**Who and why**
Operators of pick-and-place machines need a small, flat, two-jaw pneumatic angular gripper. Several stand in a row on one head. The operators run and repair their own machines.

**What it must do**
- Hold 0.09 kg by friction (coefficient 0.1) at the outer finger screws, with a safety factor of at least 2 at 6 bar
- Open each jaw at least 8° from parallel and close at least 2° past it, both jaws in step
- Open or close in 0.03 s or less
- Repeat the gripping position within 0.15 mm at constant pressure
- Carry fingers up to 32 mm long and 15 g each, with 12 kg mm² about the jaw's axis
- Last 10 million cycles, with seals changed as needed
- Never drive the jaws open when the air fails

**Limits, without fingers and fittings**
- Body 36 mm wide, 16 mm thick
- 44 mm over the open jaws, 72 mm high with jaws
- 65 g

**What it fits**
- The head's adapter, behind the gripper: two 3 mm dowels 20 mm apart, projecting 3.5 mm; two M3 screws 14 mm apart, 15 mm below the dowels; a tapped M3 hole 10 mm left of centre and 23 mm below the dowels, seen from the front
- Two switched air lines with ISO 16030 fittings, M5 (4 mm stud) and M3 (3 mm stud); either may stay unused
- Fingers with two M3 screws 8 mm apart
- An optional 3 mm round magnetic switch

**Supply and surroundings**
- Air at 4 to 8 bar, 6 nominal, filtered to ISO 8573-1 class 7:4:4, through a soft-start valve; a pressure-holding valve can be added
- Dry indoor use, IP30

**Service**
- Every seal replaceable at the operator's bench with hand tools and a small press
- Space for a mark on each unit

**Volume and making**
- 1,200 a year
- The maker has CNC lathes and mills, grinding and assembly. Suppliers offer castings, mouldings, stampings, springs, heat treatment, coatings, seals and standard parts.

# The design

**How much pull, and from what**

The payload weighs 0.09 × 9.81 = 0.88 N. Two faces at friction 0.1 and a factor of 2 need 8.8 N from each jaw. I put the outer finger screw 21.5 mm from the jaw's pivot, so each jaw needs 190 N mm. The body may be 36 mm wide. I make it 32 and set the pivots 26 apart, which puts a central drive 13 mm from each. With 5 % lost in the pins, the drive must pull 2 × 190 / (13 × 0.95) = 31 N, and about 35 N with an estimated 4 N of seal drag.

A closing spring would hold the part without air. But it would have to give those 35 N, and at 4 bar a 10 mm piston pushes only 0.4 × 78.5 = 31 N, so the jaws would not open. An opening spring would take force from the grip and throw the part off when the air fails. So the cylinder is double-acting, has no spring and uses both air lines. Without air nothing drives the jaws; the grip fades unless the holding valve sits at the closing port.

An 8 mm bore with a 3 mm rod pulls 26 N at 6 bar, which is too little. A 12 mm bore would break into the mounting threads, which the adapter puts 7 mm either side of centre and to which I give 4.5 mm of full thread. A 10 mm bore leaves 0.7 mm of wall at the tip of the tap. It pulls 0.6 × 71.6 = 43 N, or 39 N after drag. That gives 240 N mm a jaw and 11.2 N at the outer finger screw, a factor of 2.5.

**One pin for two jaws**

Links between rod and jaws would add two links and two more pinned joints, each with its own play, and the tips magnify it by 25/13. Instead, one hardened 2 mm pin crosses the rod's head and each end runs in an open fork of one jaw. The jaws then cannot get out of step by more than the play in forks, eyes and rod guide. The pin slides only about 0.1 mm along a fork, because it stays near the level of the pivots. A stroke of 2.75 mm turns each jaw 12°, from 9° open to 3° past parallel.

Both forks must reach the centre of a slot 7 mm wide. The rod head is flattened to 2 mm; the left fork runs behind it and the right fork in front, each 2.3 mm thick. The left arm slopes down to a low round head. The right arm keeps its full width above, as a roof that stiffens its fork and shields the pin.

At 8 bar each fork takes 53.3 / 2 = 27 N. The lower tine is 1.96 mm deep, so 27 N at 1.3 mm over 2.3 × 1.96² / 6 = 1.47 mm³ gives 24 MPa. An arm with a straight underside would leave 1.16 mm and nearly three times the stress, so each arm deepens under its fork. Blows at the stops are worse. With the heaviest fingers at 8 bar I estimate 100 N through the rod and 85 MPa at the roots of the lower tines, notch included, against a fatigue strength of about 100. That margin is thin and has to be tested, as has the left jaw's upper tine: it is only 1.285 mm deep and takes the blow when the jaws close on nothing. An equal blow there gives 85 × (1.96 / 1.285)² = 198 MPa, twice what the aluminium stands.

Two steel jaws would cure it, but they would weigh 19 g, against 7 g in aluminium, and lift the gripper from 58 to 70 g, over the limit. So only the left jaw is steel: 4140 tempered to about 1,000 MPa, with a fatigue strength of about 400, twice the stress in its upper tine. That adds about 12 / 2 = 6 g. Beside the 24 kg mm² of two fingers, its extra 0.9 hardly adds to the blows. The right jaw, whose upper tine reaches up into the roof, is 7075-T6, hard anodised. The jaws turn on 3 mm hardened dowels pressed into both walls. A pivot carries √(27² + 15²) = 31 N over 3 × 6.25 mm between the eye's chamfers, or 1.7 MPa on average, so I use a reamed eye with MoS2 paste and no bush; its wear over 10 million cycles isn't shown yet.

**Keeping the pin square and the blows soft**

The rod is cold-drawn 303 stainless, turned, with its seal track ground to 2.98 mm. It runs directly in an anodised guide 5.8 mm long. Nothing round would stop it turning, so under the head it has a crosshead with flats at 6.85 mm, which the slot walls hold within 1.5°. Closed, the crosshead's underside is 0.8 mm below the slot floor, so the floor has a pocket 1.5 mm deep.

The brass piston centres on the end of the rod and is drawn up by an M2 thread. The thread relief is the rod's weakest section: 100 N / 1.77 mm² = 57 MPa. With the notch I estimate 110, against a fatigue strength of about 240. Tightening to 0.1 N m adds about 0.1 / (0.2 × 0.002) = 250 N, a steady 141 MPa. With a yield of 400, 110 / 240 + 141 / 400 = 0.81, under 1.

Each end of the stroke has a rubber washer. The upper one sits on the rod and the lower one in a cup on the bore plug. A brass throttle with a 0.4 mm orifice in each port slows the piston. I expect about 0.02 s a stroke.

**Air through a 14 mm body**

The M5 port enters the left side and leads straight to the top of the cylinder, to close the jaws. The M3 port is in the front, low on the right. It meets a cross drilling from the right side, whose open end is shut by a pressed steel ball; 8 bar pushes on that ball with only 3.7 N.

The opening duct would cut the piston seal as it went in. The lower bore is therefore 10.6 mm, wider than the seal's free 10.4, and a cone of 30° a side leads into the cylinder above it.

A ring magnet on the piston serves the optional switch, which slides up a bore from the base and is held by an M2 set screw. Its cable would leave at the base; otherwise the gripper has none. A steel pin plugs the bore until then, since 3.1 mm would admit the IP30 probe.

**Cut from bar**

At 1,200 a year a die-casting tool for the body is hard to justify, and every bore, seat and thread would still need cutting. Porosity would also threaten the thin walls. I mill the body from 6061-T6 flat bar and hard anodise it, so that cylinder and guide become their own wear surfaces. Running fits leave 0.025 mm for the coat; the steel jaw is only blackened and oiled against rust, so its eye and fork are cut 2 × 0.025 = 0.05 mm narrower. Threads and press seats are masked. The jaws are milled too, and the round pieces turned. Pins, seals, magnet, bumpers, retaining ring, ball and screw are bought. The label is die-cut polyester.

**In from both ends, and out again**

Ball, throttles, blanking pin and set screw go in first. The rod seal goes in from the base, with a pressed washer behind it. The rod, with its pin, comes down from the slot, which clocks the crosshead. The upper bumper follows from below, then the piston, turned home with a screwdriver while the crosshead takes the torque. Plug and retaining ring close the base. Each jaw slides in from its side, rising at 4°, until its flared fork takes the pin. The pivot dowels are pressed in last, before the label.

For a new piston seal the operator vents both lines and any holding valve, removes the ring, draws the plug out with an M2 screw at least 10 mm long and unscrews the piston; the jaws stay in place. The plug has a blind thread for that screw, since pushing it out with air could shoot it into an eye. I estimate that its seal holds it with 16 N after a rest. Over half the thread's area, π × 2 × 0.8 / 2 = 2.5 mm², that is only 6 MPa. For a rod seal the pivot pins, jaws and rod come out too, and an M4 tap draws out the washer.

**Against the brief**

- Grip: met by calculation, factor 2.5 at 6 bar. It is 1.6 at 4 bar, and at 6 bar it falls to 1.4 for a grip 40 mm from the pivot. After a rest the seals drag about twice as much, so the first grip is weaker: 2.53 × 35 / 39 = 2.3 at 6 bar.
- Angles: met at nominal sizes, 9° and 3° against 8° and 2°, in step through one pin. Each 0.1 mm of bumper thickness shifts an end by 0.4°, so the bumpers need checking on receipt; the spare 1° allows 0.23 mm, metal pieces included.
- Stroke time and 0.15 mm repeatability: to be tested.
- Fingers of 32 mm and 15 g, and 10 million cycles: to be tested, because of the tines and of wear in eyes, forks and guide. If tines crack, outside throttles must soften the blows. Heavier fingers need outside throttles.
- Air failure: met; holding the part needs the outside valve.
- Size: met. The body is 32 wide and 14.2 thick over the label; 39 over the open jaws and 65 high, against 36, 16, 44 and 72.
- Mass: met, 64 g from the drawn volumes, against 65.
- Adapter, fittings and finger screws: met. Dowel holes are 20 apart and 4.5 deep, the screws 15 and 23 below them, the ports threaded 5 and 4 deep, the finger threads 8 apart. The M5 fitting sticks out sideways and takes room in a row, whose pitch I have to ask the buyer.
- Switch: fits; its switching point is to be tested.
- 8 bar: each unit is to be leak-tested.
- IP30: to be tested. The jaw slot is unsealed and the rod has no wiper.
- Seals by hand tools and a small press: met for piston and plug. For the rod seal it is to be tested, as its washer is pressed in 0.06 mm tight. That is 1 % of its seat and may stretch it for good, so the fit has to be worked out before release. A worn rod guide, though, means a new body. That stays open: if the guide doesn't last 10 million cycles, the body must make room for a bush.
- Marking: met by a blank label of 21 × 6 mm.

design.py (build123d, millimetres) builds the pieces and their assembly, and ends with product, the parts list, where each made piece names the folder of its shop programs. Its other words: bodies: what moves as one, the first standing still; joins: how the copies of a body hold; joints: a tree, each at 0 in the pose drawn; flexible: thin and springy; stops: copies that meet at the end of a range; loops: pins that close a linkage; order: each copy with the way it comes from, and how far; show: about six seconds of the product at work; along: threaded on before the wire is fixed; yearly: how many are made in a year; spec: the ratings, loads, sizes and flows of such a product; drives: what moves each axis; tools: tool points with their payload.

FILE: design.py
"""Pneumatic angular gripper, size 32: one piston swings two jaws through a cross pin."""

from math import asin, atan2, cos, degrees, hypot, pi, radians, sin, tan

from build123d import *


# ISO 261 coarse threads
M2, M3, M5 = 2, 3, 5
PITCH = {M2: 0.4, M3: 0.5, M5: 0.8}
M3_MOUTH = 3.6
TAP_LEAD, TAP_ROOM = 2, 1.5  # pitches from the full thread to the tip of a tap, and from there to the floor

# Body and right jaw are hard anodised. Their running fits leave 0.025 for the coat; threads, dowel holes and press seats are masked.
# Seals, cylinder and rod get pneumatic grease at assembly; pivots, forks and drive pin get an MoS2 paste.

# Body
WIDTH, THICK, HEIGHT = 32, 14, 45
CORNER = 2  # chamfer of the upper corners
EDGE = 0.25  # edge break
SLOT_W, SLOT_LEAD = 7, 0.4  # its chamfers lead in the crosshead from above and the jaws from the sides
SLOT_FLOOR, SLOT_MOUTH_R = 35, 0.9
PIVOT_X, PIVOT_Z = 13, 40
PIVOT_D, PIVOT_SEAT, PIVOT_MOUTH = 3, 2.97, 3.5  # ISO 8734 m6 pins, tight in both walls
DIMPLE_D, DIMPLE_DEPTH = 1, 0.2  # in the front end of each pin

# Mounting: the back lies on the robot's adapter, located by two dowels and held by up to three M3 screws
MOUNT_X, MOUNT_Z = 7, 14  # two M3 mounting threads in each broad face
MOUNT_THREAD = 4.5  # full thread; blind, to keep a wall to the cylinder
LOWER_X, LOWER_Z = 10, 6  # screw hole on the left, opening port on the right
SCREW_HOLE, COUNTERBORE_D, COUNTERBORE_DEPTH = 3.4, 6, 3.4  # for an ISO 4762 M3 screw
DOWEL_X, DOWEL_Z, DOWEL_D, DOWEL_DEPTH = 10, 29, 3, 4.5  # H7 to 0.5 off the floor, for ISO 8734 pins

# Air ports for ISO 16030 fittings, whose studs are 4 (M5) and 3 (M3) long: M5 closes the jaws, M3 opens them
CLOSE_Z, CLOSE_MOUTH, CLOSE_THREAD = 22, 5.4, 5  # in the left side; full thread
OPEN_THREAD = 4  # full thread
DUCT_D, OPEN_DUCT_Y = 1.5, 2.3  # cross drillings into the bore
BALL_D, BALL_SEAT, BALL_DEPTH, BALL_MOUTH = 2.5, 2.43, 3, 3

# A throttle is pressed into the floor of each port, and limits the speed of the piston both ways
ORIFICE, ORIFICE_MOUTH = 0.4, 1
THROTTLE_D, THROTTLE_LENGTH, THROTTLE_NOSE_D, THROTTLE_NOSE = 2.03, 2.5, 1.7, 0.7
THROTTLE_SEAT, THROTTLE_DEPTH = 2, 2  # H7
THROTTLE_MOUTH = M3 - PITCH[M3]  # the point of the M3 tap drill forms this lead-in

# Set screw that clamps a blanking pin, or an optional 3 mm magnetic switch, in a bore beside the cylinder.
# The piston's magnet gives 6 mT there, and 0.9 mT less a mm on its flanks: a 2.8 mT switch is slid until it trips
# at the wanted point of the stroke, and one with two taught points reports both open and gripped.
SWITCH_X, SWITCH_Y, SWITCH_D = 13.65, -1.45, 3.1
BLANK_D, BLANK_LENGTH, BLANK_Z = 3, 20, 0.3  # ISO 2338
CLAMP_X, CLAMP_Z, CLAMP_MOUTH = 14, 15.5, 2.2
CLAMP_KEY = 0.9  # ISO 4026 set screw
CLAMP_LENGTH, CLAMP_SOCKET = 4, 1.2

# Cylinder, from the base up
BORE, BORE_TOP = 10, 23
ENTRY_D, ENTRY_TOP = 10.6, 7.5  # wider than the piston seal, which so passes the opening duct unsqueezed
PLUG_SEAT, PLUG_SHOULDER = 11, 2.6
RING_GROOVE_D, RING_GROOVE_W, RING_Z = 11.4, 1.1, 0.7  # DIN 472 groove for an 11 mm bore
SEAL_LEAD_ANGLE = 30  # cones that lead the seals into entry and cylinder
LEAD, SMALL_LEAD = 0.3, 0.2  # lead-ins of other bores and ends
DRILL_POINT = 118  # cone of the lead-ins deep in a bore
WASHER_SEAT, WASHER_H = 6, 3
GLAND_D, GLAND_H = 4.6, 1.4  # squeezes the rod seal by 19 %, and by 10 to 26 % over the ISO 3601 limits of its cord
GUIDE_D = 3.07
POCKET_LENGTH, POCKET_DEPTH = 14, 1.5  # in the slot floor and as wide, for the crosshead of the rod
STROKE = 2.75  # closes the jaws to 3 degrees past parallel

# Jaws, about the pivot: u runs along the arm to the centre, v along the finger
OPEN_ANGLE = 9
JAW_W, JAW_EDGE = 6.85, 0.15
JAW_INNER, JAW_OUTER, JAW_TIP = 2, 2.7, 25
JAW_CORNER = 0.3
EYE_D = 3.07
UNCOATED = 0.05  # the left jaw is steel without a coat, so its eye and fork are this much narrower
ARM_ROOT, ROOT_R = 5.3, 2
FINGER_HOLES = (13.5, 21.5)  # two M3 finger threads
FINGER_MOUTH = 3.4
LEFT_SLOPE, NECK_R = 30, 1.3
HEAD_U, HEAD_R = 11.8, 2.3  # round head of the left arm
HEAD_END = 14.2
ROOF_LENGTH = 13.2  # top of the right arm, level when the jaws are open
CEILING, LAP_R = 2.2, 1.3  # underside of that roof
LAP_U, LAP_T = 10.2, 2.3  # each arm is thinned to a fork beside the rod head
FORK_V, FORK_W, FORK_U = -0.5, 2.08, 12.8  # slot for the drive pin
FLARE_U, FLARE_ANGLE = 13.2, 30  # its mouth flares by 0.6 a side, beyond the track of the pin
BELLY_FROM, BELLY_TO, BELLY_V = 9, 11.5, -3.5  # each arm deepens under its fork, for the tine that bears the grip and the opening blow
PUSH_ANGLE = 4  # slope of a jaw's way in, on which its belly passes the crosshead and its fork takes the drive pin

# Piston rod, from cold-drawn bar with a yield of 400 MPa or more, and drive pin
ROD_D = 2.98  # ground seal track, whose end is the pilot of the piston
ROD_NOSE_D, ROD_NOSE_ANGLE = 2.4, 20  # lead-in, which starts inside the 2.55 bore of the fitted seal
ROD_HEAD_D, ROD_FLATS, ROD_ABOVE, HEAD_LENGTH = 4.4, 2, 2, 5.6  # head, about the pin
FLATS_W = 3  # beyond this the flats taper at the angle of the flares, and lead the forks past
CROSSHEAD_D, CROSSHEAD_FLATS, CROSSHEAD_H = 9, 6.85, 1  # between the slot walls it keeps the pin square within 1.5 degrees
ROD_THREAD, RELIEF_D, RELIEF_W = 4.4, 1.5, 1.4
RELIEF_R, RELIEF_ANGLE = 0.2, 30  # root radius and ramp as in DIN 76
CENTRE_DEPTH, CENTRE_ANGLE = 0.8, 60  # for the tailstock
DRIVE_D, DRIVE_SEAT, DRIVE_LENGTH = 2, 1.98, 6  # pressed in, and captive between the walls of the slot

# Piston
PISTON_D, PISTON_H = 9.9, 4
PISTON_NECK_D, PISTON_NECK_H = 4.95, 3  # carries the magnet, and ends flush with it
SPIGOT_D, SPIGOT_H = 8, 4.5  # meets the lower bumper
PISTON_GROOVE_D, PISTON_GROOVE_W = 6.5, 1.8  # for a PZ pneumatic piston seal of 10 mm
PILOT_D, PILOT_DEPTH = 3, 3.5  # H7, centres and squares the piston on the rod
DRIVER_W, DRIVER_DEPTH = 0.8, 0.8  # screwdriver slot, which also lets the air under the spigot
MAGNET_D, MAGNET_BORE, MAGNET_H = 9, 5, 3  # ring that the switch reads through the wall

# Bore plug, seal washer, bumpers and seals
PLUG_PLAY = 0.08
FLANGE_H, PLUG_H = 0.8, 3.5
PLUG_GROOVE_D, PLUG_GROOVE_W, PLUG_LAND = 9, 1.3, 0.8
PLUG_THREAD = 0.8  # full M2 thread for the screw that draws the plug out; blind, to keep the air in
WASHER_D, WASHER_BORE, WASHER_LEAD = 6.06, 3.3, 1  # an M4 tap in its bore draws it out for a new rod seal
BUMPER_D, BUMPER_BORE, BUMPER_T = 7, 2.8, 2  # rubber washers: one is stretched on the rod, one is pressed into the plug
CUP_D, CUP_BORE, CUP_DEPTH = 9, 6.8, 1.2  # on the plug, for the lower bumper
ROD_SEAL, PLUG_SEAL = (2.8, 1), (8.5, 1)  # bore and cord
SEAL_D, SEAL_W = 10.4, 1.4  # piston seal as it stands on its groove, outside the bore
SEAL_FOOT, SEAL_WAIST, SEAL_BEAD = 0.6, 0.5, 1  # its thin waist flexes, so that the bead presses lightly
RING_T, RING_BACK, RING_OFFSET = 1, 1.5, 0.3  # DIN 472 11 x 1
RING_GAP, LUG_D, LUG_HOLE, LUG_RADIUS, LUG_ANGLE = 2.2, 2.8, 1.2, 3.8, 38

# Self-adhesive label, left blank
LABEL_L, LABEL_H, LABEL_T, LABEL_Z = 21, 6, 0.2, 34.3

# Levels with the jaws open
WASHER_TOP = BORE_TOP + WASHER_H
PISTON_LENGTH = SPIGOT_H + PISTON_H + PISTON_NECK_H
PISTON_TOP = BORE_TOP - BUMPER_T
PISTON_Z = PISTON_TOP - PISTON_LENGTH
PISTON_GROOVE_Z = SPIGOT_H + (PISTON_H - PISTON_GROOVE_W) / 2
PLUG_Z = RING_Z + RING_T
PLUG_GROOVE_Z = PLUG_H - PLUG_LAND - PLUG_GROOVE_W
CUP_FLOOR = PISTON_Z - STROKE - BUMPER_T
PLUG_LENGTH = CUP_FLOOR + CUP_DEPTH - PLUG_Z
DRIVE_Z = PIVOT_Z + PIVOT_X * tan(radians(OPEN_ANGLE)) + FORK_V / cos(radians(OPEN_ANGLE))
GUIDE_TOP = SLOT_FLOOR - POCKET_DEPTH
ROD_Z = PISTON_TOP - PILOT_DEPTH
ROD_PIN = DRIVE_Z - ROD_Z
ROD_NOSE = (ROD_D - ROD_NOSE_D) / 2 / tan(radians(ROD_NOSE_ANGLE))
RELIEF_RAMP = (M2 - RELIEF_D) / 2 / tan(radians(RELIEF_ANGLE))
CLOSED_RISE = DRIVE_Z - STROKE - PIVOT_Z
SWING = OPEN_ANGLE - degrees(atan2(CLOSED_RISE, PIVOT_X) - asin(FORK_V / hypot(PIVOT_X, CLOSED_RISE)))

# Way of the arms with the jaws open, their way in, the heels and bellies, and the end of the right arm
ARM_X, ARM_Z = cos(radians(OPEN_ANGLE)), sin(radians(OPEN_ANGLE))
PUSH_X, PUSH_Z = cos(radians(PUSH_ANGLE)), sin(radians(PUSH_ANGLE))
HEEL = (-JAW_OUTER, -JAW_OUTER)
BELLY = [(BELLY_FROM, -JAW_OUTER), (BELLY_TO, BELLY_V)]
NOSE = (JAW_INNER + ROOF_LENGTH * ARM_X, ARM_ROOT - ROOF_LENGTH * ARM_Z)
CHIN = (NOSE[0] - (NOSE[1] - BELLY_V) * ARM_Z / ARM_X, BELLY_V)

# Faces of the body, each with its normal pointing out
FRONT = Plane.XZ.offset(THICK / 2)
BACK = Plane((0, THICK / 2, 0), x_dir=(-1, 0, 0), z_dir=(0, 1, 0))
PIVOTS = [(-PIVOT_X, PIVOT_Z), (PIVOT_X, PIVOT_Z)]
MOUNTS = [(-MOUNT_X, MOUNT_Z), (MOUNT_X, MOUNT_Z)]
DOWELS = [(-DOWEL_X, DOWEL_Z), (DOWEL_X, DOWEL_Z)]
SWITCH_MOUTH = Plane((SWITCH_X, SWITCH_Y, 0), z_dir=(0, 0, -1))
CLOSE_PORT = Plane((-WIDTH / 2, 0, CLOSE_Z), z_dir=(-1, 0, 0))
OPEN_PORT = Plane((LOWER_X, -THICK / 2, LOWER_Z), z_dir=(0, -1, 0))
OPEN_DUCT_MOUTH = Plane((WIDTH / 2, OPEN_DUCT_Y, LOWER_Z), z_dir=(1, 0, 0))
DUCT_DEPTH = (WIDTH - BORE) / 2 + DUCT_D
OPEN_DUCT_DEPTH = THICK / 2 + OPEN_DUCT_Y + DUCT_D / 2
UP = (Align.CENTER, Align.CENTER, Align.MIN)


def core(thread):
    """Tap drill of a metric coarse thread."""
    return round(thread - PITCH[thread], 2)


def tapped(thread, full):
    """Depth of the tap's tip for that length of full thread."""
    return full + TAP_LEAD * PITCH[thread]


def drilled(thread, full):
    """Depth of the blind core hole for that length of full thread."""
    return tapped(thread, full) + TAP_ROOM * PITCH[thread]


def port_floors():
    """Floors of the closing port and the opening port."""
    return [CLOSE_PORT.offset(-drilled(M5, CLOSE_THREAD)), OPEN_PORT.offset(-drilled(M3, OPEN_THREAD))]


def seal_lead(wide, narrow):
    """Length of the cone that leads a seal from one bore into the next."""
    return (wide - narrow) / 2 / tan(radians(SEAL_LEAD_ANGLE))


def sink(radius, mouth, depth):
    """A hole with a 90 degree countersink, at the current locations."""
    CounterSinkHole(radius, mouth / 2, depth, counter_sink_angle=90)


def nearest(shapes, point):
    return shapes.sort_by_distance(point)[0]


def body_outline():
    with BuildSketch() as outline:
        Rectangle(WIDTH, HEIGHT, align=(Align.CENTER, Align.MIN))
        chamfer(outline.vertices().group_by(Axis.Y)[-1], CORNER)
    return outline.sketch


def make_body():
    with BuildPart() as body:
        with BuildSketch(Plane.XZ):
            add(body_outline())
        extrude(amount=THICK / 2, both=True)
        chamfer(body.edges().group_by(Axis.Y)[0] + body.edges().group_by(Axis.Y)[-1], EDGE)

        # Jaw slot, with its upper edges chamfered
        with BuildSketch(Plane.YZ):
            with BuildLine():
                half = Polyline((0, SLOT_FLOOR), (SLOT_W / 2, SLOT_FLOOR), (SLOT_W / 2, HEIGHT - SLOT_LEAD), (SLOT_W / 2 + SLOT_LEAD, HEIGHT), (0, HEIGHT))
                mirror(half, Plane.YZ)
            make_face()
        extrude(amount=WIDTH / 2, both=True, mode=Mode.SUBTRACT)

        # Lead-ins of its side mouths, and the pocket for the crosshead
        for side in (-1, 1):
            with BuildSketch(Plane((side * WIDTH / 2, 0, SLOT_FLOOR - SLOT_LEAD), x_dir=(0, side, 0), z_dir=(side, 0, 0))):
                RectangleRounded(SLOT_W + 2 * SLOT_LEAD, HEIGHT, SLOT_MOUTH_R, align=(Align.CENTER, Align.MIN))
            extrude(amount=-SLOT_LEAD, taper=45, mode=Mode.SUBTRACT)
        with BuildSketch(Plane.XY.offset(SLOT_FLOOR)):
            SlotOverall(POCKET_LENGTH, SLOT_W)
        extrude(amount=-POCKET_DEPTH, mode=Mode.SUBTRACT)

        # Plug seat, ring groove, entry, cylinder, washer seat, seal gland and rod guide
        with BuildSketch(Plane.XZ):
            Polygon(
                (0, 0), (PLUG_SEAT / 2 + SMALL_LEAD, 0), (PLUG_SEAT / 2, SMALL_LEAD),
                (PLUG_SEAT / 2, RING_Z), (RING_GROOVE_D / 2, RING_Z),
                (RING_GROOVE_D / 2, RING_Z + RING_GROOVE_W), (PLUG_SEAT / 2, RING_Z + RING_GROOVE_W),
                (PLUG_SEAT / 2, PLUG_SHOULDER), (ENTRY_D / 2, PLUG_SHOULDER + seal_lead(PLUG_SEAT, ENTRY_D)),
                (ENTRY_D / 2, ENTRY_TOP), (BORE / 2, ENTRY_TOP + seal_lead(ENTRY_D, BORE)),
                (BORE / 2, BORE_TOP), (WASHER_SEAT / 2 + LEAD, BORE_TOP), (WASHER_SEAT / 2, BORE_TOP + LEAD),
                (WASHER_SEAT / 2, WASHER_TOP), (GLAND_D / 2 + SMALL_LEAD, WASHER_TOP),
                (GLAND_D / 2, WASHER_TOP + SMALL_LEAD / tan(radians(DRILL_POINT / 2))),
                (GLAND_D / 2, WASHER_TOP + GLAND_H), (GUIDE_D / 2, WASHER_TOP + GLAND_H),
                (GUIDE_D / 2, GUIDE_TOP - LEAD), (GUIDE_D / 2 + LEAD, GUIDE_TOP), (0, GUIDE_TOP), align=None)
        revolve(axis=Axis.Z, mode=Mode.SUBTRACT)

        # Pivot seats and mounting threads
        with Locations(FRONT, BACK):
            with Locations(*PIVOTS):
                sink(PIVOT_SEAT / 2, PIVOT_MOUTH, THICK / 2)
            with Locations(*MOUNTS):
                sink(M3 / 2, M3_MOUTH, tapped(M3, MOUNT_THREAD))
                Hole(core(M3) / 2, drilled(M3, MOUNT_THREAD))

        # Dowel holes and the far end of the screw hole
        with Locations(BACK):
            with Locations(*DOWELS):
                sink(DOWEL_D / 2, DOWEL_D + 2 * LEAD, DOWEL_DEPTH)
            with Locations((LOWER_X, LOWER_Z)):
                sink(SCREW_HOLE / 2, SCREW_HOLE + 2 * EDGE, THICK)

        # Counterbored screw hole and switch clamp
        with Locations(FRONT):
            with Locations((-LOWER_X, LOWER_Z)):
                sink(COUNTERBORE_D / 2, COUNTERBORE_D + 2 * EDGE, COUNTERBORE_DEPTH)
            with Locations((CLAMP_X, CLAMP_Z)):
                sink(M2 / 2, CLAMP_MOUTH, THICK / 2 + SWITCH_Y)

        # Switch bore
        with Locations(SWITCH_MOUTH):
            sink(SWITCH_D / 2, M3_MOUTH, SLOT_FLOOR)

        # Opening port, with its duct to the cross drilling
        with Locations(OPEN_PORT):
            sink(M3 / 2, M3_MOUTH, tapped(M3, OPEN_THREAD))
            Hole(core(M3) / 2, drilled(M3, OPEN_THREAD))
            Hole(DUCT_D / 2, OPEN_DUCT_DEPTH)

        # Closing port, both cross drillings, and the seats of the throttles and of the ball that shuts the opening duct
        with Locations(CLOSE_PORT):
            sink(M5 / 2, CLOSE_MOUTH, tapped(M5, CLOSE_THREAD))
            Hole(core(M5) / 2, drilled(M5, CLOSE_THREAD))
        with Locations(CLOSE_PORT, OPEN_DUCT_MOUTH):
            Hole(DUCT_D / 2, DUCT_DEPTH)
        with Locations(*port_floors()):
            CounterSinkHole(THROTTLE_SEAT / 2, THROTTLE_MOUTH / 2, THROTTLE_DEPTH, counter_sink_angle=DRILL_POINT)
        with Locations(OPEN_DUCT_MOUTH):
            sink(BALL_SEAT / 2, BALL_MOUTH, BALL_DEPTH)
    return body.part


def finger_corners():
    """Root and tip, which both jaws share."""
    return [(JAW_INNER, ARM_ROOT), (JAW_INNER, JAW_TIP), (-JAW_OUTER, JAW_TIP)]


def left_outline():
    """The arm slopes down to a neck and ends in a round head."""
    slope_end = (HEAD_U, ARM_ROOT - (HEAD_U - JAW_INNER) * tan(radians(LEFT_SLOPE)))
    head_top = FORK_V + HEAD_R
    with BuildSketch() as outline:
        Polygon(*finger_corners(), HEEL, *BELLY, (HEAD_END, BELLY_V), (HEAD_END, head_top), (HEAD_U, head_top), slope_end, align=None)
        with Locations((HEAD_U, FORK_V)):
            Circle(HEAD_R)
        fillet(nearest(outline.vertices(), (HEAD_U - HEAD_R, FORK_V + 1)), NECK_R)
        fillet([nearest(outline.vertices(), p) for p in ((JAW_INNER, ARM_ROOT), *BELLY)], ROOT_R)
        fillet([nearest(outline.vertices(), p) for p in (*finger_corners()[1:], HEEL, (HEAD_END, BELLY_V), (HEAD_END, head_top))], JAW_CORNER)
    return outline.sketch


def right_outline():
    """The arm keeps its top level and ends square to it."""
    with BuildSketch() as outline:
        Polygon(*finger_corners(), HEEL, *BELLY, CHIN, NOSE, align=None)
        fillet([nearest(outline.vertices(), p) for p in ((JAW_INNER, ARM_ROOT), *BELLY)], ROOT_R)
        fillet([nearest(outline.vertices(), p) for p in (*finger_corners()[1:], HEEL, CHIN, NOSE)], JAW_CORNER)
    return outline.sketch


def flare(half, end):
    """Corners of the mouth of a fork, half wide each side of its middle, flared as far as u = end."""
    wide = half + (end - FLARE_U) * tan(radians(FLARE_ANGLE))
    return [(end, FORK_V + wide), (FLARE_U, FORK_V + half), (FLARE_U, FORK_V - half), (end, FORK_V - wide)]


def jaw(outline, ceiling, trim=0):
    """A jaw with its eye on the Y axis, its finger along Z and its fork on the +Y side."""
    eye, fork = EYE_D - trim, FORK_W - trim
    with BuildPart() as part:
        with BuildSketch(Plane.XZ):
            add(outline)
        extrude(amount=JAW_W / 2, both=True)
        chamfer(part.edges().group_by(Axis.Y)[0] + part.edges().group_by(Axis.Y)[-1], JAW_EDGE)

        # Lap: room for the rod head and the other fork
        with BuildSketch(Plane.XZ.offset(JAW_W / 2)) as lap:
            with Locations((LAP_U, ceiling)):
                Rectangle(PIVOT_X, JAW_TIP, align=(Align.MIN, Align.MAX))
            fillet(nearest(lap.vertices(), (LAP_U, ceiling)), LAP_R)
        extrude(amount=LAP_T - JAW_W, mode=Mode.SUBTRACT)

        # Fork slot with its flared mouth
        with BuildSketch(Plane.XZ):
            with Locations((FORK_U + PIVOT_X / 2, FORK_V)):
                SlotCenterToCenter(PIVOT_X, fork)
            Polygon(*flare(fork / 2, NOSE[0]), align=None)
        extrude(amount=-JAW_W / 2, mode=Mode.SUBTRACT)

        # Pivot eye
        with Locations(Plane.XZ.offset(JAW_W / 2), Plane.ZX.offset(JAW_W / 2)):
            sink(eye / 2, eye + 2 * LEAD, JAW_W / 2)

        # Finger threads
        with Locations(Plane.YZ.offset(JAW_INNER)):
            with Locations(*[(0, v) for v in FINGER_HOLES]):
                sink(M3 / 2, FINGER_MOUTH, JAW_INNER + JAW_OUTER)
    return part.part


def make_left_jaw():
    return jaw(left_outline(), ARM_ROOT, UNCOATED)


def make_right_jaw():
    return jaw(right_outline(), CEILING)


def head_corners(half):
    """Outline of the flats of the rod head, half either side of the axis, and of their tapers, clockwise."""
    tip = FLATS_W / 2 + half / tan(radians(FLARE_ANGLE))
    return [(-tip, 0), (-FLATS_W / 2, half), (FLATS_W / 2, half), (tip, 0), (FLATS_W / 2, -half), (-FLATS_W / 2, -half)]


def make_piston_rod():
    """Stands on its shoulder at z = 0, the M2 thread below it and the lead-in for the seal above"""
    top = ROD_PIN + ROD_ABOVE
    head = top - HEAD_LENGTH
    neck = head - CROSSHEAD_H
    relief = [(RELIEF_D / 2, RELIEF_RAMP - RELIEF_W), (RELIEF_D / 2, 0)]
    with BuildPart() as rod:
        with BuildSketch(Plane.XZ) as profile:
            Polygon(
                (0, CENTRE_DEPTH - ROD_THREAD), (CENTRE_DEPTH * tan(radians(CENTRE_ANGLE / 2)), -ROD_THREAD),
                (M2 / 2 - LEAD, -ROD_THREAD), (M2 / 2, LEAD - ROD_THREAD),
                (M2 / 2, -RELIEF_W), *relief, (ROD_NOSE_D / 2, 0), (ROD_D / 2, ROD_NOSE), (ROD_D / 2, neck),
                (CROSSHEAD_D / 2 - LEAD, neck), (CROSSHEAD_D / 2, neck + LEAD),
                (CROSSHEAD_D / 2, head - LEAD), (CROSSHEAD_D / 2 - LEAD, head), (ROD_HEAD_D / 2, head),
                (ROD_HEAD_D / 2, top - LEAD), (ROD_HEAD_D / 2 - LEAD, top), (0, top), align=None)
            fillet([nearest(profile.vertices(), corner) for corner in relief], RELIEF_R)
        revolve(axis=Axis.Z)

        # Flats of the crosshead and of the head
        with Locations(*[(0, side * (CROSSHEAD_FLATS + CROSSHEAD_D) / 2, neck) for side in (-1, 1)]):
            Box(CROSSHEAD_D, CROSSHEAD_D, CROSSHEAD_H, align=UP, mode=Mode.SUBTRACT)
        with BuildSketch(Plane.XY.offset(head)):
            Circle(CROSSHEAD_D / 2)
            Polygon(*head_corners(ROD_FLATS / 2), align=None, mode=Mode.SUBTRACT)
        extrude(amount=HEAD_LENGTH, mode=Mode.SUBTRACT)
        with Locations(Plane.XZ.offset(ROD_FLATS / 2)):
            with Locations((0, ROD_PIN)):
                sink(DRIVE_SEAT / 2, DRIVE_SEAT + 2 * SMALL_LEAD, ROD_FLATS)
    return rod.part


def make_piston():
    """Spigot, sealed crown and magnet neck with the pilot for the rod, from z = 0 up"""
    crown = SPIGOT_H + PISTON_H
    with BuildPart() as piston:
        with BuildSketch(Plane.XZ):
            Polygon(
                (0, 0), (SPIGOT_D / 2 - LEAD, 0), (SPIGOT_D / 2, LEAD), (SPIGOT_D / 2, SPIGOT_H),
                (PISTON_D / 2 - LEAD, SPIGOT_H), (PISTON_D / 2, SPIGOT_H + LEAD),
                (PISTON_D / 2, PISTON_GROOVE_Z), (PISTON_GROOVE_D / 2, PISTON_GROOVE_Z),
                (PISTON_GROOVE_D / 2, PISTON_GROOVE_Z + PISTON_GROOVE_W), (PISTON_D / 2, PISTON_GROOVE_Z + PISTON_GROOVE_W),
                (PISTON_D / 2, crown - LEAD), (PISTON_D / 2 - LEAD, crown), (PISTON_NECK_D / 2, crown),
                (PISTON_NECK_D / 2, PISTON_LENGTH - SMALL_LEAD), (PISTON_NECK_D / 2 - SMALL_LEAD, PISTON_LENGTH),
                (0, PISTON_LENGTH), align=None)
        revolve(axis=Axis.Z)
        with Locations((0, 0, PISTON_LENGTH)):
            sink(PILOT_D / 2, PILOT_D + 2 * LEAD, PILOT_DEPTH)
            Hole(M2 / 2, PILOT_DEPTH + tapped(M2, ROD_THREAD))
            Hole(core(M2) / 2, PILOT_DEPTH + drilled(M2, ROD_THREAD))
        Box(SPIGOT_D, DRIVER_W, DRIVER_DEPTH, align=UP, mode=Mode.SUBTRACT)
    return piston.part


def make_bore_plug():
    """Flange, sealed land and a cup for the lower bumper"""
    flange, land = (PLUG_SEAT - 2 * PLUG_PLAY) / 2, (ENTRY_D - PLUG_PLAY) / 2
    with BuildPart() as plug:
        with BuildSketch(Plane.XZ):
            Polygon(
                (0, 0), (flange, 0), (flange, FLANGE_H), (land, FLANGE_H),
                (land, PLUG_GROOVE_Z), (PLUG_GROOVE_D / 2, PLUG_GROOVE_Z),
                (PLUG_GROOVE_D / 2, PLUG_GROOVE_Z + PLUG_GROOVE_W), (land, PLUG_GROOVE_Z + PLUG_GROOVE_W),
                (land, PLUG_H - LEAD), (land - LEAD, PLUG_H), (CUP_D / 2, PLUG_H),
                (CUP_D / 2, PLUG_LENGTH - SMALL_LEAD), (CUP_D / 2 - SMALL_LEAD, PLUG_LENGTH),
                (CUP_BORE / 2 + LEAD, PLUG_LENGTH), (CUP_BORE / 2, PLUG_LENGTH - LEAD),
                (CUP_BORE / 2, PLUG_LENGTH - CUP_DEPTH), (0, PLUG_LENGTH - CUP_DEPTH), align=None)
        revolve(axis=Axis.Z)
        # Thread in the underside, to draw the plug out
        with Locations(Plane.YX):
            sink(M2 / 2, M2 + SMALL_LEAD, tapped(M2, PLUG_THREAD))
            Hole(core(M2) / 2, drilled(M2, PLUG_THREAD))
    return plug.part


def make_seal_washer():
    """Keeps the rod seal in its gland and takes the upper bumper"""
    with BuildPart() as washer:
        with BuildSketch(Plane.XZ):
            Polygon(
                (WASHER_BORE / 2, 0), (WASHER_D / 2, 0), (WASHER_D / 2, WASHER_H - WASHER_LEAD),
                (WASHER_D / 2 - SMALL_LEAD, WASHER_H), (WASHER_BORE / 2 + SMALL_LEAD, WASHER_H),
                (WASHER_BORE / 2, WASHER_H - SMALL_LEAD), align=None)
        revolve(axis=Axis.Z)
    return washer.part


def make_throttle():
    """Stands on its nose at z = 0; the cone in its other end centres it on the press mandrel"""
    with BuildPart() as throttle:
        with BuildSketch(Plane.XZ):
            Polygon(
                (0, 0), (THROTTLE_NOSE_D / 2, 0), (THROTTLE_D / 2, THROTTLE_NOSE),
                (THROTTLE_D / 2, THROTTLE_LENGTH), (0, THROTTLE_LENGTH), align=None)
        revolve(axis=Axis.Z)
        with Locations(Plane.YX, Plane.XY.offset(THROTTLE_LENGTH)):
            sink(ORIFICE / 2, ORIFICE_MOUTH, THROTTLE_LENGTH / 2)
    return throttle.part


def make_bumper():
    """A flat rubber washer at its free size"""
    with BuildPart() as bumper:
        Cylinder(BUMPER_D / 2, BUMPER_T, align=UP)
        Hole(BUMPER_BORE / 2)
    return bumper.part


def make_label():
    with BuildPart() as label:
        with BuildSketch():
            SlotOverall(LABEL_L, LABEL_H)
        extrude(amount=LABEL_T)
    return label.part


def dowel(d, length):
    """A parallel pin, from z = 0 up."""
    with BuildPart() as pin:
        Cylinder(d / 2, length, align=UP)
        chamfer(pin.edges().filter_by(GeomType.CIRCLE), d / 10)
    return pin.part


def make_pivot_pin():
    with BuildPart() as pin:
        add(dowel(PIVOT_D, THICK))
        with Locations((0, 0, THICK)):
            Cone(0, DIMPLE_D / 2, DIMPLE_DEPTH, align=(Align.CENTER, Align.CENTER, Align.MAX), mode=Mode.SUBTRACT)
    return pin.part


def make_drive_pin():
    return dowel(DRIVE_D, DRIVE_LENGTH)


def make_blanking_pin():
    return dowel(BLANK_D, BLANK_LENGTH)


def o_ring(bore, cord):
    with BuildPart() as ring:
        Torus((bore + cord) / 2, cord / 2)
    return ring.part


def make_piston_seal():
    """Foot, waist and sealing bead, about z = 0"""
    foot, bead = PISTON_GROOVE_D / 2, (SEAL_D - SEAL_BEAD) / 2
    with BuildPart() as seal:
        with BuildSketch(Plane.XZ):
            with Locations((foot, 0)):
                Rectangle(SEAL_FOOT, SEAL_W, align=(Align.MIN, Align.CENTER))
                Rectangle(bead - foot, SEAL_WAIST, align=(Align.MIN, Align.CENTER))
            with Locations((bead, 0)):
                Circle(SEAL_BEAD / 2)
        revolve(axis=Axis.Z)
    return seal.part


def make_piston_magnet():
    """Lies on the crown, round the neck of the piston"""
    with BuildPart() as magnet:
        Cylinder(MAGNET_D / 2, MAGNET_H, align=UP)
        Hole(MAGNET_BORE / 2)
        chamfer(magnet.edges().filter_by(GeomType.CIRCLE), SMALL_LEAD)
    return magnet.part


def make_retaining_ring():
    """DIN 472 ring as it sits in its groove"""
    lugs = [(side * LUG_RADIUS * sin(radians(LUG_ANGLE)), -LUG_RADIUS * cos(radians(LUG_ANGLE))) for side in (-1, 1)]
    with BuildPart() as ring:
        with BuildSketch():
            Circle(RING_GROOVE_D / 2)
            with Locations((0, -RING_OFFSET)):
                Circle(RING_GROOVE_D / 2 - RING_BACK + RING_OFFSET, mode=Mode.SUBTRACT)
            with Locations(*lugs):
                Circle(LUG_D / 2)
                Circle(LUG_HOLE / 2, mode=Mode.SUBTRACT)
            Rectangle(RING_GAP, RING_GROOVE_D, align=(Align.CENTER, Align.MAX), mode=Mode.SUBTRACT)
        extrude(amount=RING_T)
    return ring.part


def make_sealing_ball():
    with BuildPart() as ball:
        Sphere(BALL_D / 2)
    return ball.part


def make_set_screw():
    """ISO 4026, the middle of its socket face at the origin."""
    with BuildPart() as screw:
        Cylinder(M2 / 2, CLAMP_LENGTH, align=(Align.CENTER, Align.CENTER, Align.MAX))
        chamfer(screw.edges().filter_by(GeomType.CIRCLE).sort_by(Axis.Z)[0], 0.6 * PITCH[M2])
        with BuildSketch():
            RegularPolygon(CLAMP_KEY / 2, 6, major_radius=False)
        extrude(amount=-CLAMP_SOCKET, mode=Mode.SUBTRACT)
    return screw.part


LEFT_PLACE = Pos(-PIVOT_X, 0, PIVOT_Z) * Rot(0, -OPEN_ANGLE, 0)
RIGHT_PLACE = Rot(0, 0, 180) * LEFT_PLACE
BLANK_Y = SWITCH_Y + (SWITCH_D - BLANK_D) / 2  # pushed to the back of its bore
CLAMP_SUNK = THICK / 2 + BLANK_Y - BLANK_D / 2 - CLAMP_LENGTH
BALL_SUNK = BALL_DEPTH - (BALL_D**2 - DUCT_D**2) ** 0.5 / 2  # pressed down to the rim of the duct

if __name__ == "__main__":
    pivot_pin, bumper, throttle = make_pivot_pin(), make_bumper(), make_throttle()
    assembly = Compound(children=[
        Location() * make_body(),  # Body-1
        LEFT_PLACE * make_left_jaw(),  # Left jaw-1
        RIGHT_PLACE * make_right_jaw(),  # Right jaw-1
        *[Pos(x, THICK / 2, z) * Rot(90, 0, 0) * pivot_pin for x, z in PIVOTS],  # Pivot pin
        Pos(0, 0, ROD_Z) * make_piston_rod(),  # Piston rod-1
        Pos(0, DRIVE_LENGTH / 2, DRIVE_Z) * Rot(90, 0, 0) * make_drive_pin(),  # Drive pin-1
        Pos(0, 0, PISTON_Z) * make_piston(),  # Piston-1
        Pos(0, 0, PISTON_Z + SPIGOT_H + PISTON_H / 2) * make_piston_seal(),  # Piston seal-1
        Pos(0, 0, PISTON_TOP - PISTON_NECK_H) * make_piston_magnet(),  # Piston magnet-1
        Pos(0, 0, WASHER_TOP + GLAND_H / 2) * o_ring(*ROD_SEAL),  # Rod seal-1
        Pos(0, 0, BORE_TOP) * make_seal_washer(),  # Seal washer-1
        *[Pos(0, 0, z) * bumper for z in (PISTON_TOP, CUP_FLOOR)],  # Bumper
        *[floor.location * Pos(0, 0, -THROTTLE_DEPTH) * throttle for floor in port_floors()],  # Throttle
        Pos(0, 0, PLUG_Z) * make_bore_plug(),  # Bore plug-1
        Pos(0, 0, PLUG_Z + PLUG_GROOVE_Z + PLUG_GROOVE_W / 2) * o_ring(*PLUG_SEAL),  # Plug seal-1
        Pos(0, 0, RING_Z) * make_retaining_ring(),  # Retaining ring-1
        OPEN_DUCT_MOUTH.location * Pos(0, 0, -BALL_SUNK) * make_sealing_ball(),  # Sealing ball-1
        Pos(SWITCH_X, BLANK_Y, BLANK_Z) * make_blanking_pin(),  # Blanking pin-1
        FRONT.location * Pos(CLAMP_X, CLAMP_Z, -CLAMP_SUNK) * make_set_screw(),  # Set screw-1
        FRONT.location * Pos(0, LABEL_Z, 0) * make_label(),  # Label-1
    ])

# Supply: air of 4 to 8 bar, filtered to ISO 8573-1 class 7:4:4, from a soft-start valve and a 5/2 valve outside; there are no electrics.
# The cylinder is double-acting and has no spring: without air its seals keep the jaws where they stand.
# A pressure-holding valve at the closing port, outside the gripper, keeps the grip in a stop or after a burst hose.
# The greased seals drag with about 4 N (piston 1.8, rod 2.2), twice that after a rest.
# At 6 bar the piston pulls 43 N, which after that drag gives both jaws together 0.48 N m.
# The throttles stretch a stroke to about 0.02 s, and the piston meets a bumper at 0.5 m/s at most.
# Finger limit: 32 long and 15 g each, with 12 kg mm2 about the pivot. At 8 bar the bumpers (about 400 N/mm) then give 0.25,
# and the rod passes about 100 N: 85 MPa in the lower tines, 198 MPa in the left jaw's upper tine, 57 MPa in the relief. Fingers to 30 g need outside throttles.
RATED_BAR, PEAK_BAR = 6, 8
SEAL_DRAG, LEVER_EFFICIENCY = 4, 0.95  # N, and what pins and forks pass on
PULL_AREA = pi / 4 * (BORE**2 - ROD_D**2)
RATED_PULL, PEAK_PULL = (round(PULL_AREA * bar / 10 - SEAL_DRAG, 1) for bar in (RATED_BAR, PEAK_BAR))
JAW_MOMENT, JAW_PEAK = (round(pull / 2 * PIVOT_X * LEVER_EFFICIENCY) for pull in (RATED_PULL, PEAK_PULL))  # N mm a jaw
GRIP_POINT = list((LEFT_PLACE * Pos(JAW_INNER, 0, FINGER_HOLES[-1])).position)

product = {
    "name": "Pneumatic angular gripper, size 32",
    "yearly": 1200,
    "pieces": {
        "Body": {"folder": "body", "material": "aluminium 6061-T6", "finish": "#93947f anodised aluminium"},
        "Left jaw": {"folder": "left_jaw", "material": "alloy steel 4140", "finish": "blackened steel"},  # from bar tempered to about 1,000 MPa
        "Right jaw": {"folder": "right_jaw", "material": "aluminium 7075-T6", "finish": "#7f8076 anodised aluminium"},
        "Piston rod": {"folder": "piston_rod", "material": "stainless steel 303", "finish": "stainless steel",
                       "threads": [{"male": True, "d": M2, "pitch": PITCH[M2], "from": [0, 0, -RELIEF_W], "to": [0, 0, -ROD_THREAD]}]},
        "Piston": {"folder": "piston", "material": "brass C360", "finish": "brass",
                   "threads": [{"male": False, "d": M2, "pitch": PITCH[M2], "from": [0, 0, PISTON_LENGTH - PILOT_DEPTH],
                                "to": [0, 0, PISTON_LENGTH - PILOT_DEPTH - tapped(M2, ROD_THREAD)]}]},
        "Seal washer": {"folder": "seal_washer", "material": "brass C360", "finish": "brass"},
        "Bore plug": {"folder": "bore_plug", "material": "aluminium 6061-T6", "finish": "anodised aluminium"},
        "Throttle": {"folder": "throttle", "material": "brass C360", "finish": "brass"},
        "Label": {"folder": "label", "material": "PET", "finish": "#2e3c5a plastic"},
        "Pivot pin": {"bought": "ISO8734 3x14 hardened and ground dowel pin", "material": "bearing steel 100Cr6", "finish": "blackened steel", "grams": 0.8},
        "Drive pin": {"bought": "ISO8734 2x6 hardened and ground dowel pin", "material": "bearing steel 100Cr6", "finish": "steel", "grams": 0.15},
        "Piston seal": {"bought": "PZ 10x6.5x1.4 double-acting pneumatic piston seal", "material": "rubber NBR", "finish": "black rubber", "grams": 0.06},
        "Piston magnet": {"bought": "ring magnet 9x5x3, NdFeB N42, magnetised along its axis", "finish": "nickel", "grams": 1},
        "Bumper": {"bought": "flat rubber washer for M3, 2.8x7x2, NBR 80 Shore A", "material": "rubber NBR", "finish": "black rubber", "grams": 0.08},
        "Rod seal": {"bought": "ORING 2.8x1", "material": "rubber NBR", "finish": "black rubber"},
        "Plug seal": {"bought": "ORING 8.5x1", "material": "rubber NBR", "finish": "black rubber"},
        "Retaining ring": {"bought": "DIN472 11x1 internal retaining ring (circlip)", "material": "spring steel", "finish": "blackened steel", "grams": 0.31, "flexible": True},
        "Sealing ball": {"bought": "BALL 2.5"},
        "Blanking pin": {"bought": "ISO2338 3x20"},
        "Set screw": {"bought": "ISO4026 M2x4", "finish": "blackened steel"},
    },
    "bodies": {
        "housing": ["Body-1"],
        "piston": ["Piston-1", "Piston seal-1", "Piston magnet-1", "Piston rod-1", "Drive pin-1", "Bumper-1"],
        "left jaw": ["Left jaw-1"],
        "right jaw": ["Right jaw-1"],
    },
    "joins": [
        ["Pivot pin-1", "Body-1", "press"],
        ["Pivot pin-2", "Body-1", "press"],
        ["Seal washer-1", "Body-1", "press"],
        ["Sealing ball-1", "Body-1", "press"],
        ["Throttle-1", "Body-1", "press"],
        ["Throttle-2", "Body-1", "press"],
        ["Bumper-1", "Piston rod-1", "press"],
        ["Bumper-2", "Bore plug-1", "press"],
        ["Drive pin-1", "Piston rod-1", "press"],
        ["Piston-1", "Piston rod-1", "glue"],  # thread locker of medium strength, tightened to 0.1 N m
        ["Piston magnet-1", "Piston-1", "glue"],  # retaining compound on the neck
        ["Retaining ring-1", "Body-1", "snap"],  # squeezed in with pliers and let spring into its groove
        ["Label-1", "Body-1", "glue"],
    ],
    "joints": [
        {"name": "piston", "type": "slide", "on": "housing", "moves": "piston", "at": [0, 0, BORE_TOP], "axis": [0, 0, -1], "range": [0, STROKE]},
        {"name": "left jaw", "type": "hinge", "on": "housing", "moves": "left jaw", "at": [-PIVOT_X, 0, PIVOT_Z], "axis": [0, 1, 0], "range": [0, SWING]},
        {"name": "right jaw", "type": "hinge", "on": "housing", "moves": "right jaw", "at": [PIVOT_X, 0, PIVOT_Z], "axis": [0, -1, 0], "range": [0, SWING]},
    ],
    "loops": [
        {"type": "slot", "between": ["left jaw", "piston"], "at": [0, 0, DRIVE_Z], "axis": [0, 1, 0], "along": [ARM_X, 0, ARM_Z]},
        {"type": "slot", "between": ["right jaw", "piston"], "at": [0, 0, DRIVE_Z], "axis": [0, 1, 0], "along": [-ARM_X, 0, ARM_Z]},
    ],
    "stops": [
        {"joint": "piston", "at": 0, "between": ["Bumper-1", "Seal washer-1"]},
        {"joint": "piston", "at": STROKE, "between": ["Piston-1", "Bumper-2"]},
    ],
    # Body and piston are the cylinder; ratings are its pull, less the drag of the seals, and its mean speed over a stroke
    "drives": [{"joint": "piston", "by": ["Body-1", "Piston-1"], "rated": RATED_PULL, "peak": PEAK_PULL, "speed": 135}],
    # Both jaws share the payload, held by a friction of 0.1 with a safety factor of 2.5 at 6 bar, 2 at 5 bar and 1.6 at 4 bar
    "tools": [{"on": "Left jaw-1", "at": GRIP_POINT, "payload_kg": 0.09}],
    "order": [
        {"put": ["Body-1"]},
        {"put": ["Sealing ball-1"], "from": [1, 0, 0], "travel": 8},
        {"put": ["Throttle-1"], "from": [-1, 0, 0], "travel": 14},
        {"put": ["Throttle-2"], "from": [0, -1, 0], "travel": 12},
        {"put": ["Blanking pin-1"], "from": [0, 0, -1], "travel": 24},
        {"put": ["Set screw-1"], "from": [0, -1, 0], "travel": 8},
        {"put": ["Rod seal-1"], "from": [0, 0, -1], "travel": 30},
        {"put": ["Seal washer-1"], "from": [0, 0, -1], "travel": 30},
        {"group": "rod", "steps": [{"put": ["Piston rod-1"]}, {"put": ["Drive pin-1"], "from": [0, -1, 0], "travel": 10}]},
        {"put": ["@rod"], "from": [0, 0, 1], "travel": 36},  # the slot takes the crosshead, and so clocks the rod
        {"put": ["Bumper-1"], "from": [0, 0, -1], "travel": 26},
        {"group": "sealed piston", "steps": [{"put": ["Piston-1"]}, {"put": ["Piston seal-1"], "from": [0, 0, 1], "travel": 10},
                                             {"put": ["Piston magnet-1"], "from": [0, 0, 1], "travel": 8}]},
        # The driver leaves the piston against its upper bumper, where the seals hold it and the drive pin waits for the forks
        {"put": ["@sealed piston"], "from": [0, 0, -1], "travel": 26},  # its last 3 mm are screwed onto the rod
        {"group": "sealed plug", "steps": [{"put": ["Bore plug-1"]}, {"put": ["Plug seal-1"], "from": [0, 0, 1], "travel": 10},
                                           {"put": ["Bumper-2"], "from": [0, 0, 1], "travel": 6}]},
        {"put": ["@sealed plug"], "from": [0, 0, -1], "travel": 14},
        {"put": ["Retaining ring-1"], "from": [0, 0, -1], "travel": 6},
        {"put": ["Left jaw-1"], "from": [-PUSH_X, 0, -PUSH_Z], "travel": 22},
        {"put": ["Right jaw-1"], "from": [PUSH_X, 0, -PUSH_Z], "travel": 22},
        {"put": ["Pivot pin-1", "Pivot pin-2"], "from": [0, -1, 0], "travel": 18},
        {"put": ["Label-1"], "from": [0, -1, 0], "travel": 6},
    ],
    "show": [
        {"move": {"piston": STROKE}, "seconds": 1.2},
        {"move": {"piston": STROKE}, "seconds": 0.8},
        {"move": {"piston": 0}, "seconds": 1.2},
        {"move": {"piston": STROKE}, "seconds": 0.7},
        {"move": {"piston": 0}, "seconds": 0.7},
        {"move": {"piston": STROKE}, "seconds": 0.7},
        {"move": {"piston": 0}, "seconds": 0.7},
    ],
    "spec": {
        "grams": 64,
        "ip": 30,
        "mates": [["Body-1", "M5"], ["Body-1", "M3"], ["Left jaw-1", "M3"], ["Right jaw-1", "M3"]],
        "loads": [
            {"in": "Body-1", "bar": PEAK_BAR},
            *[{"on": name, "newtons": round(JAW_PEAK / FINGER_HOLES[-1]), "way": [side, 0, 0], "at": [-side * GRIP_POINT[0], *GRIP_POINT[1:]]}
              for name, side in (("Left jaw-1", -1), ("Right jaw-1", 1))],
        ],
        "flows": [
            {"of": "air", "bar": PEAK_BAR, "in": [1 - WIDTH / 2, 0, CLOSE_Z], "out": [-(BORE + BUMPER_D) / 4, 0, CLOSE_Z], "bore": ORIFICE},
            {"of": "air", "bar": PEAK_BAR, "in": [LOWER_X, 1 - THICK / 2, LOWER_Z], "out": [0, 0, PISTON_Z - STROKE / 2], "bore": ORIFICE},
        ],
        "work": [{"drive": "piston", "by": "fluid", "out": side, "travel": SWING, "newtons": JAW_MOMENT, "rated": RATED_PULL}
                 for side in ("left jaw", "right jaw")],
    },
}
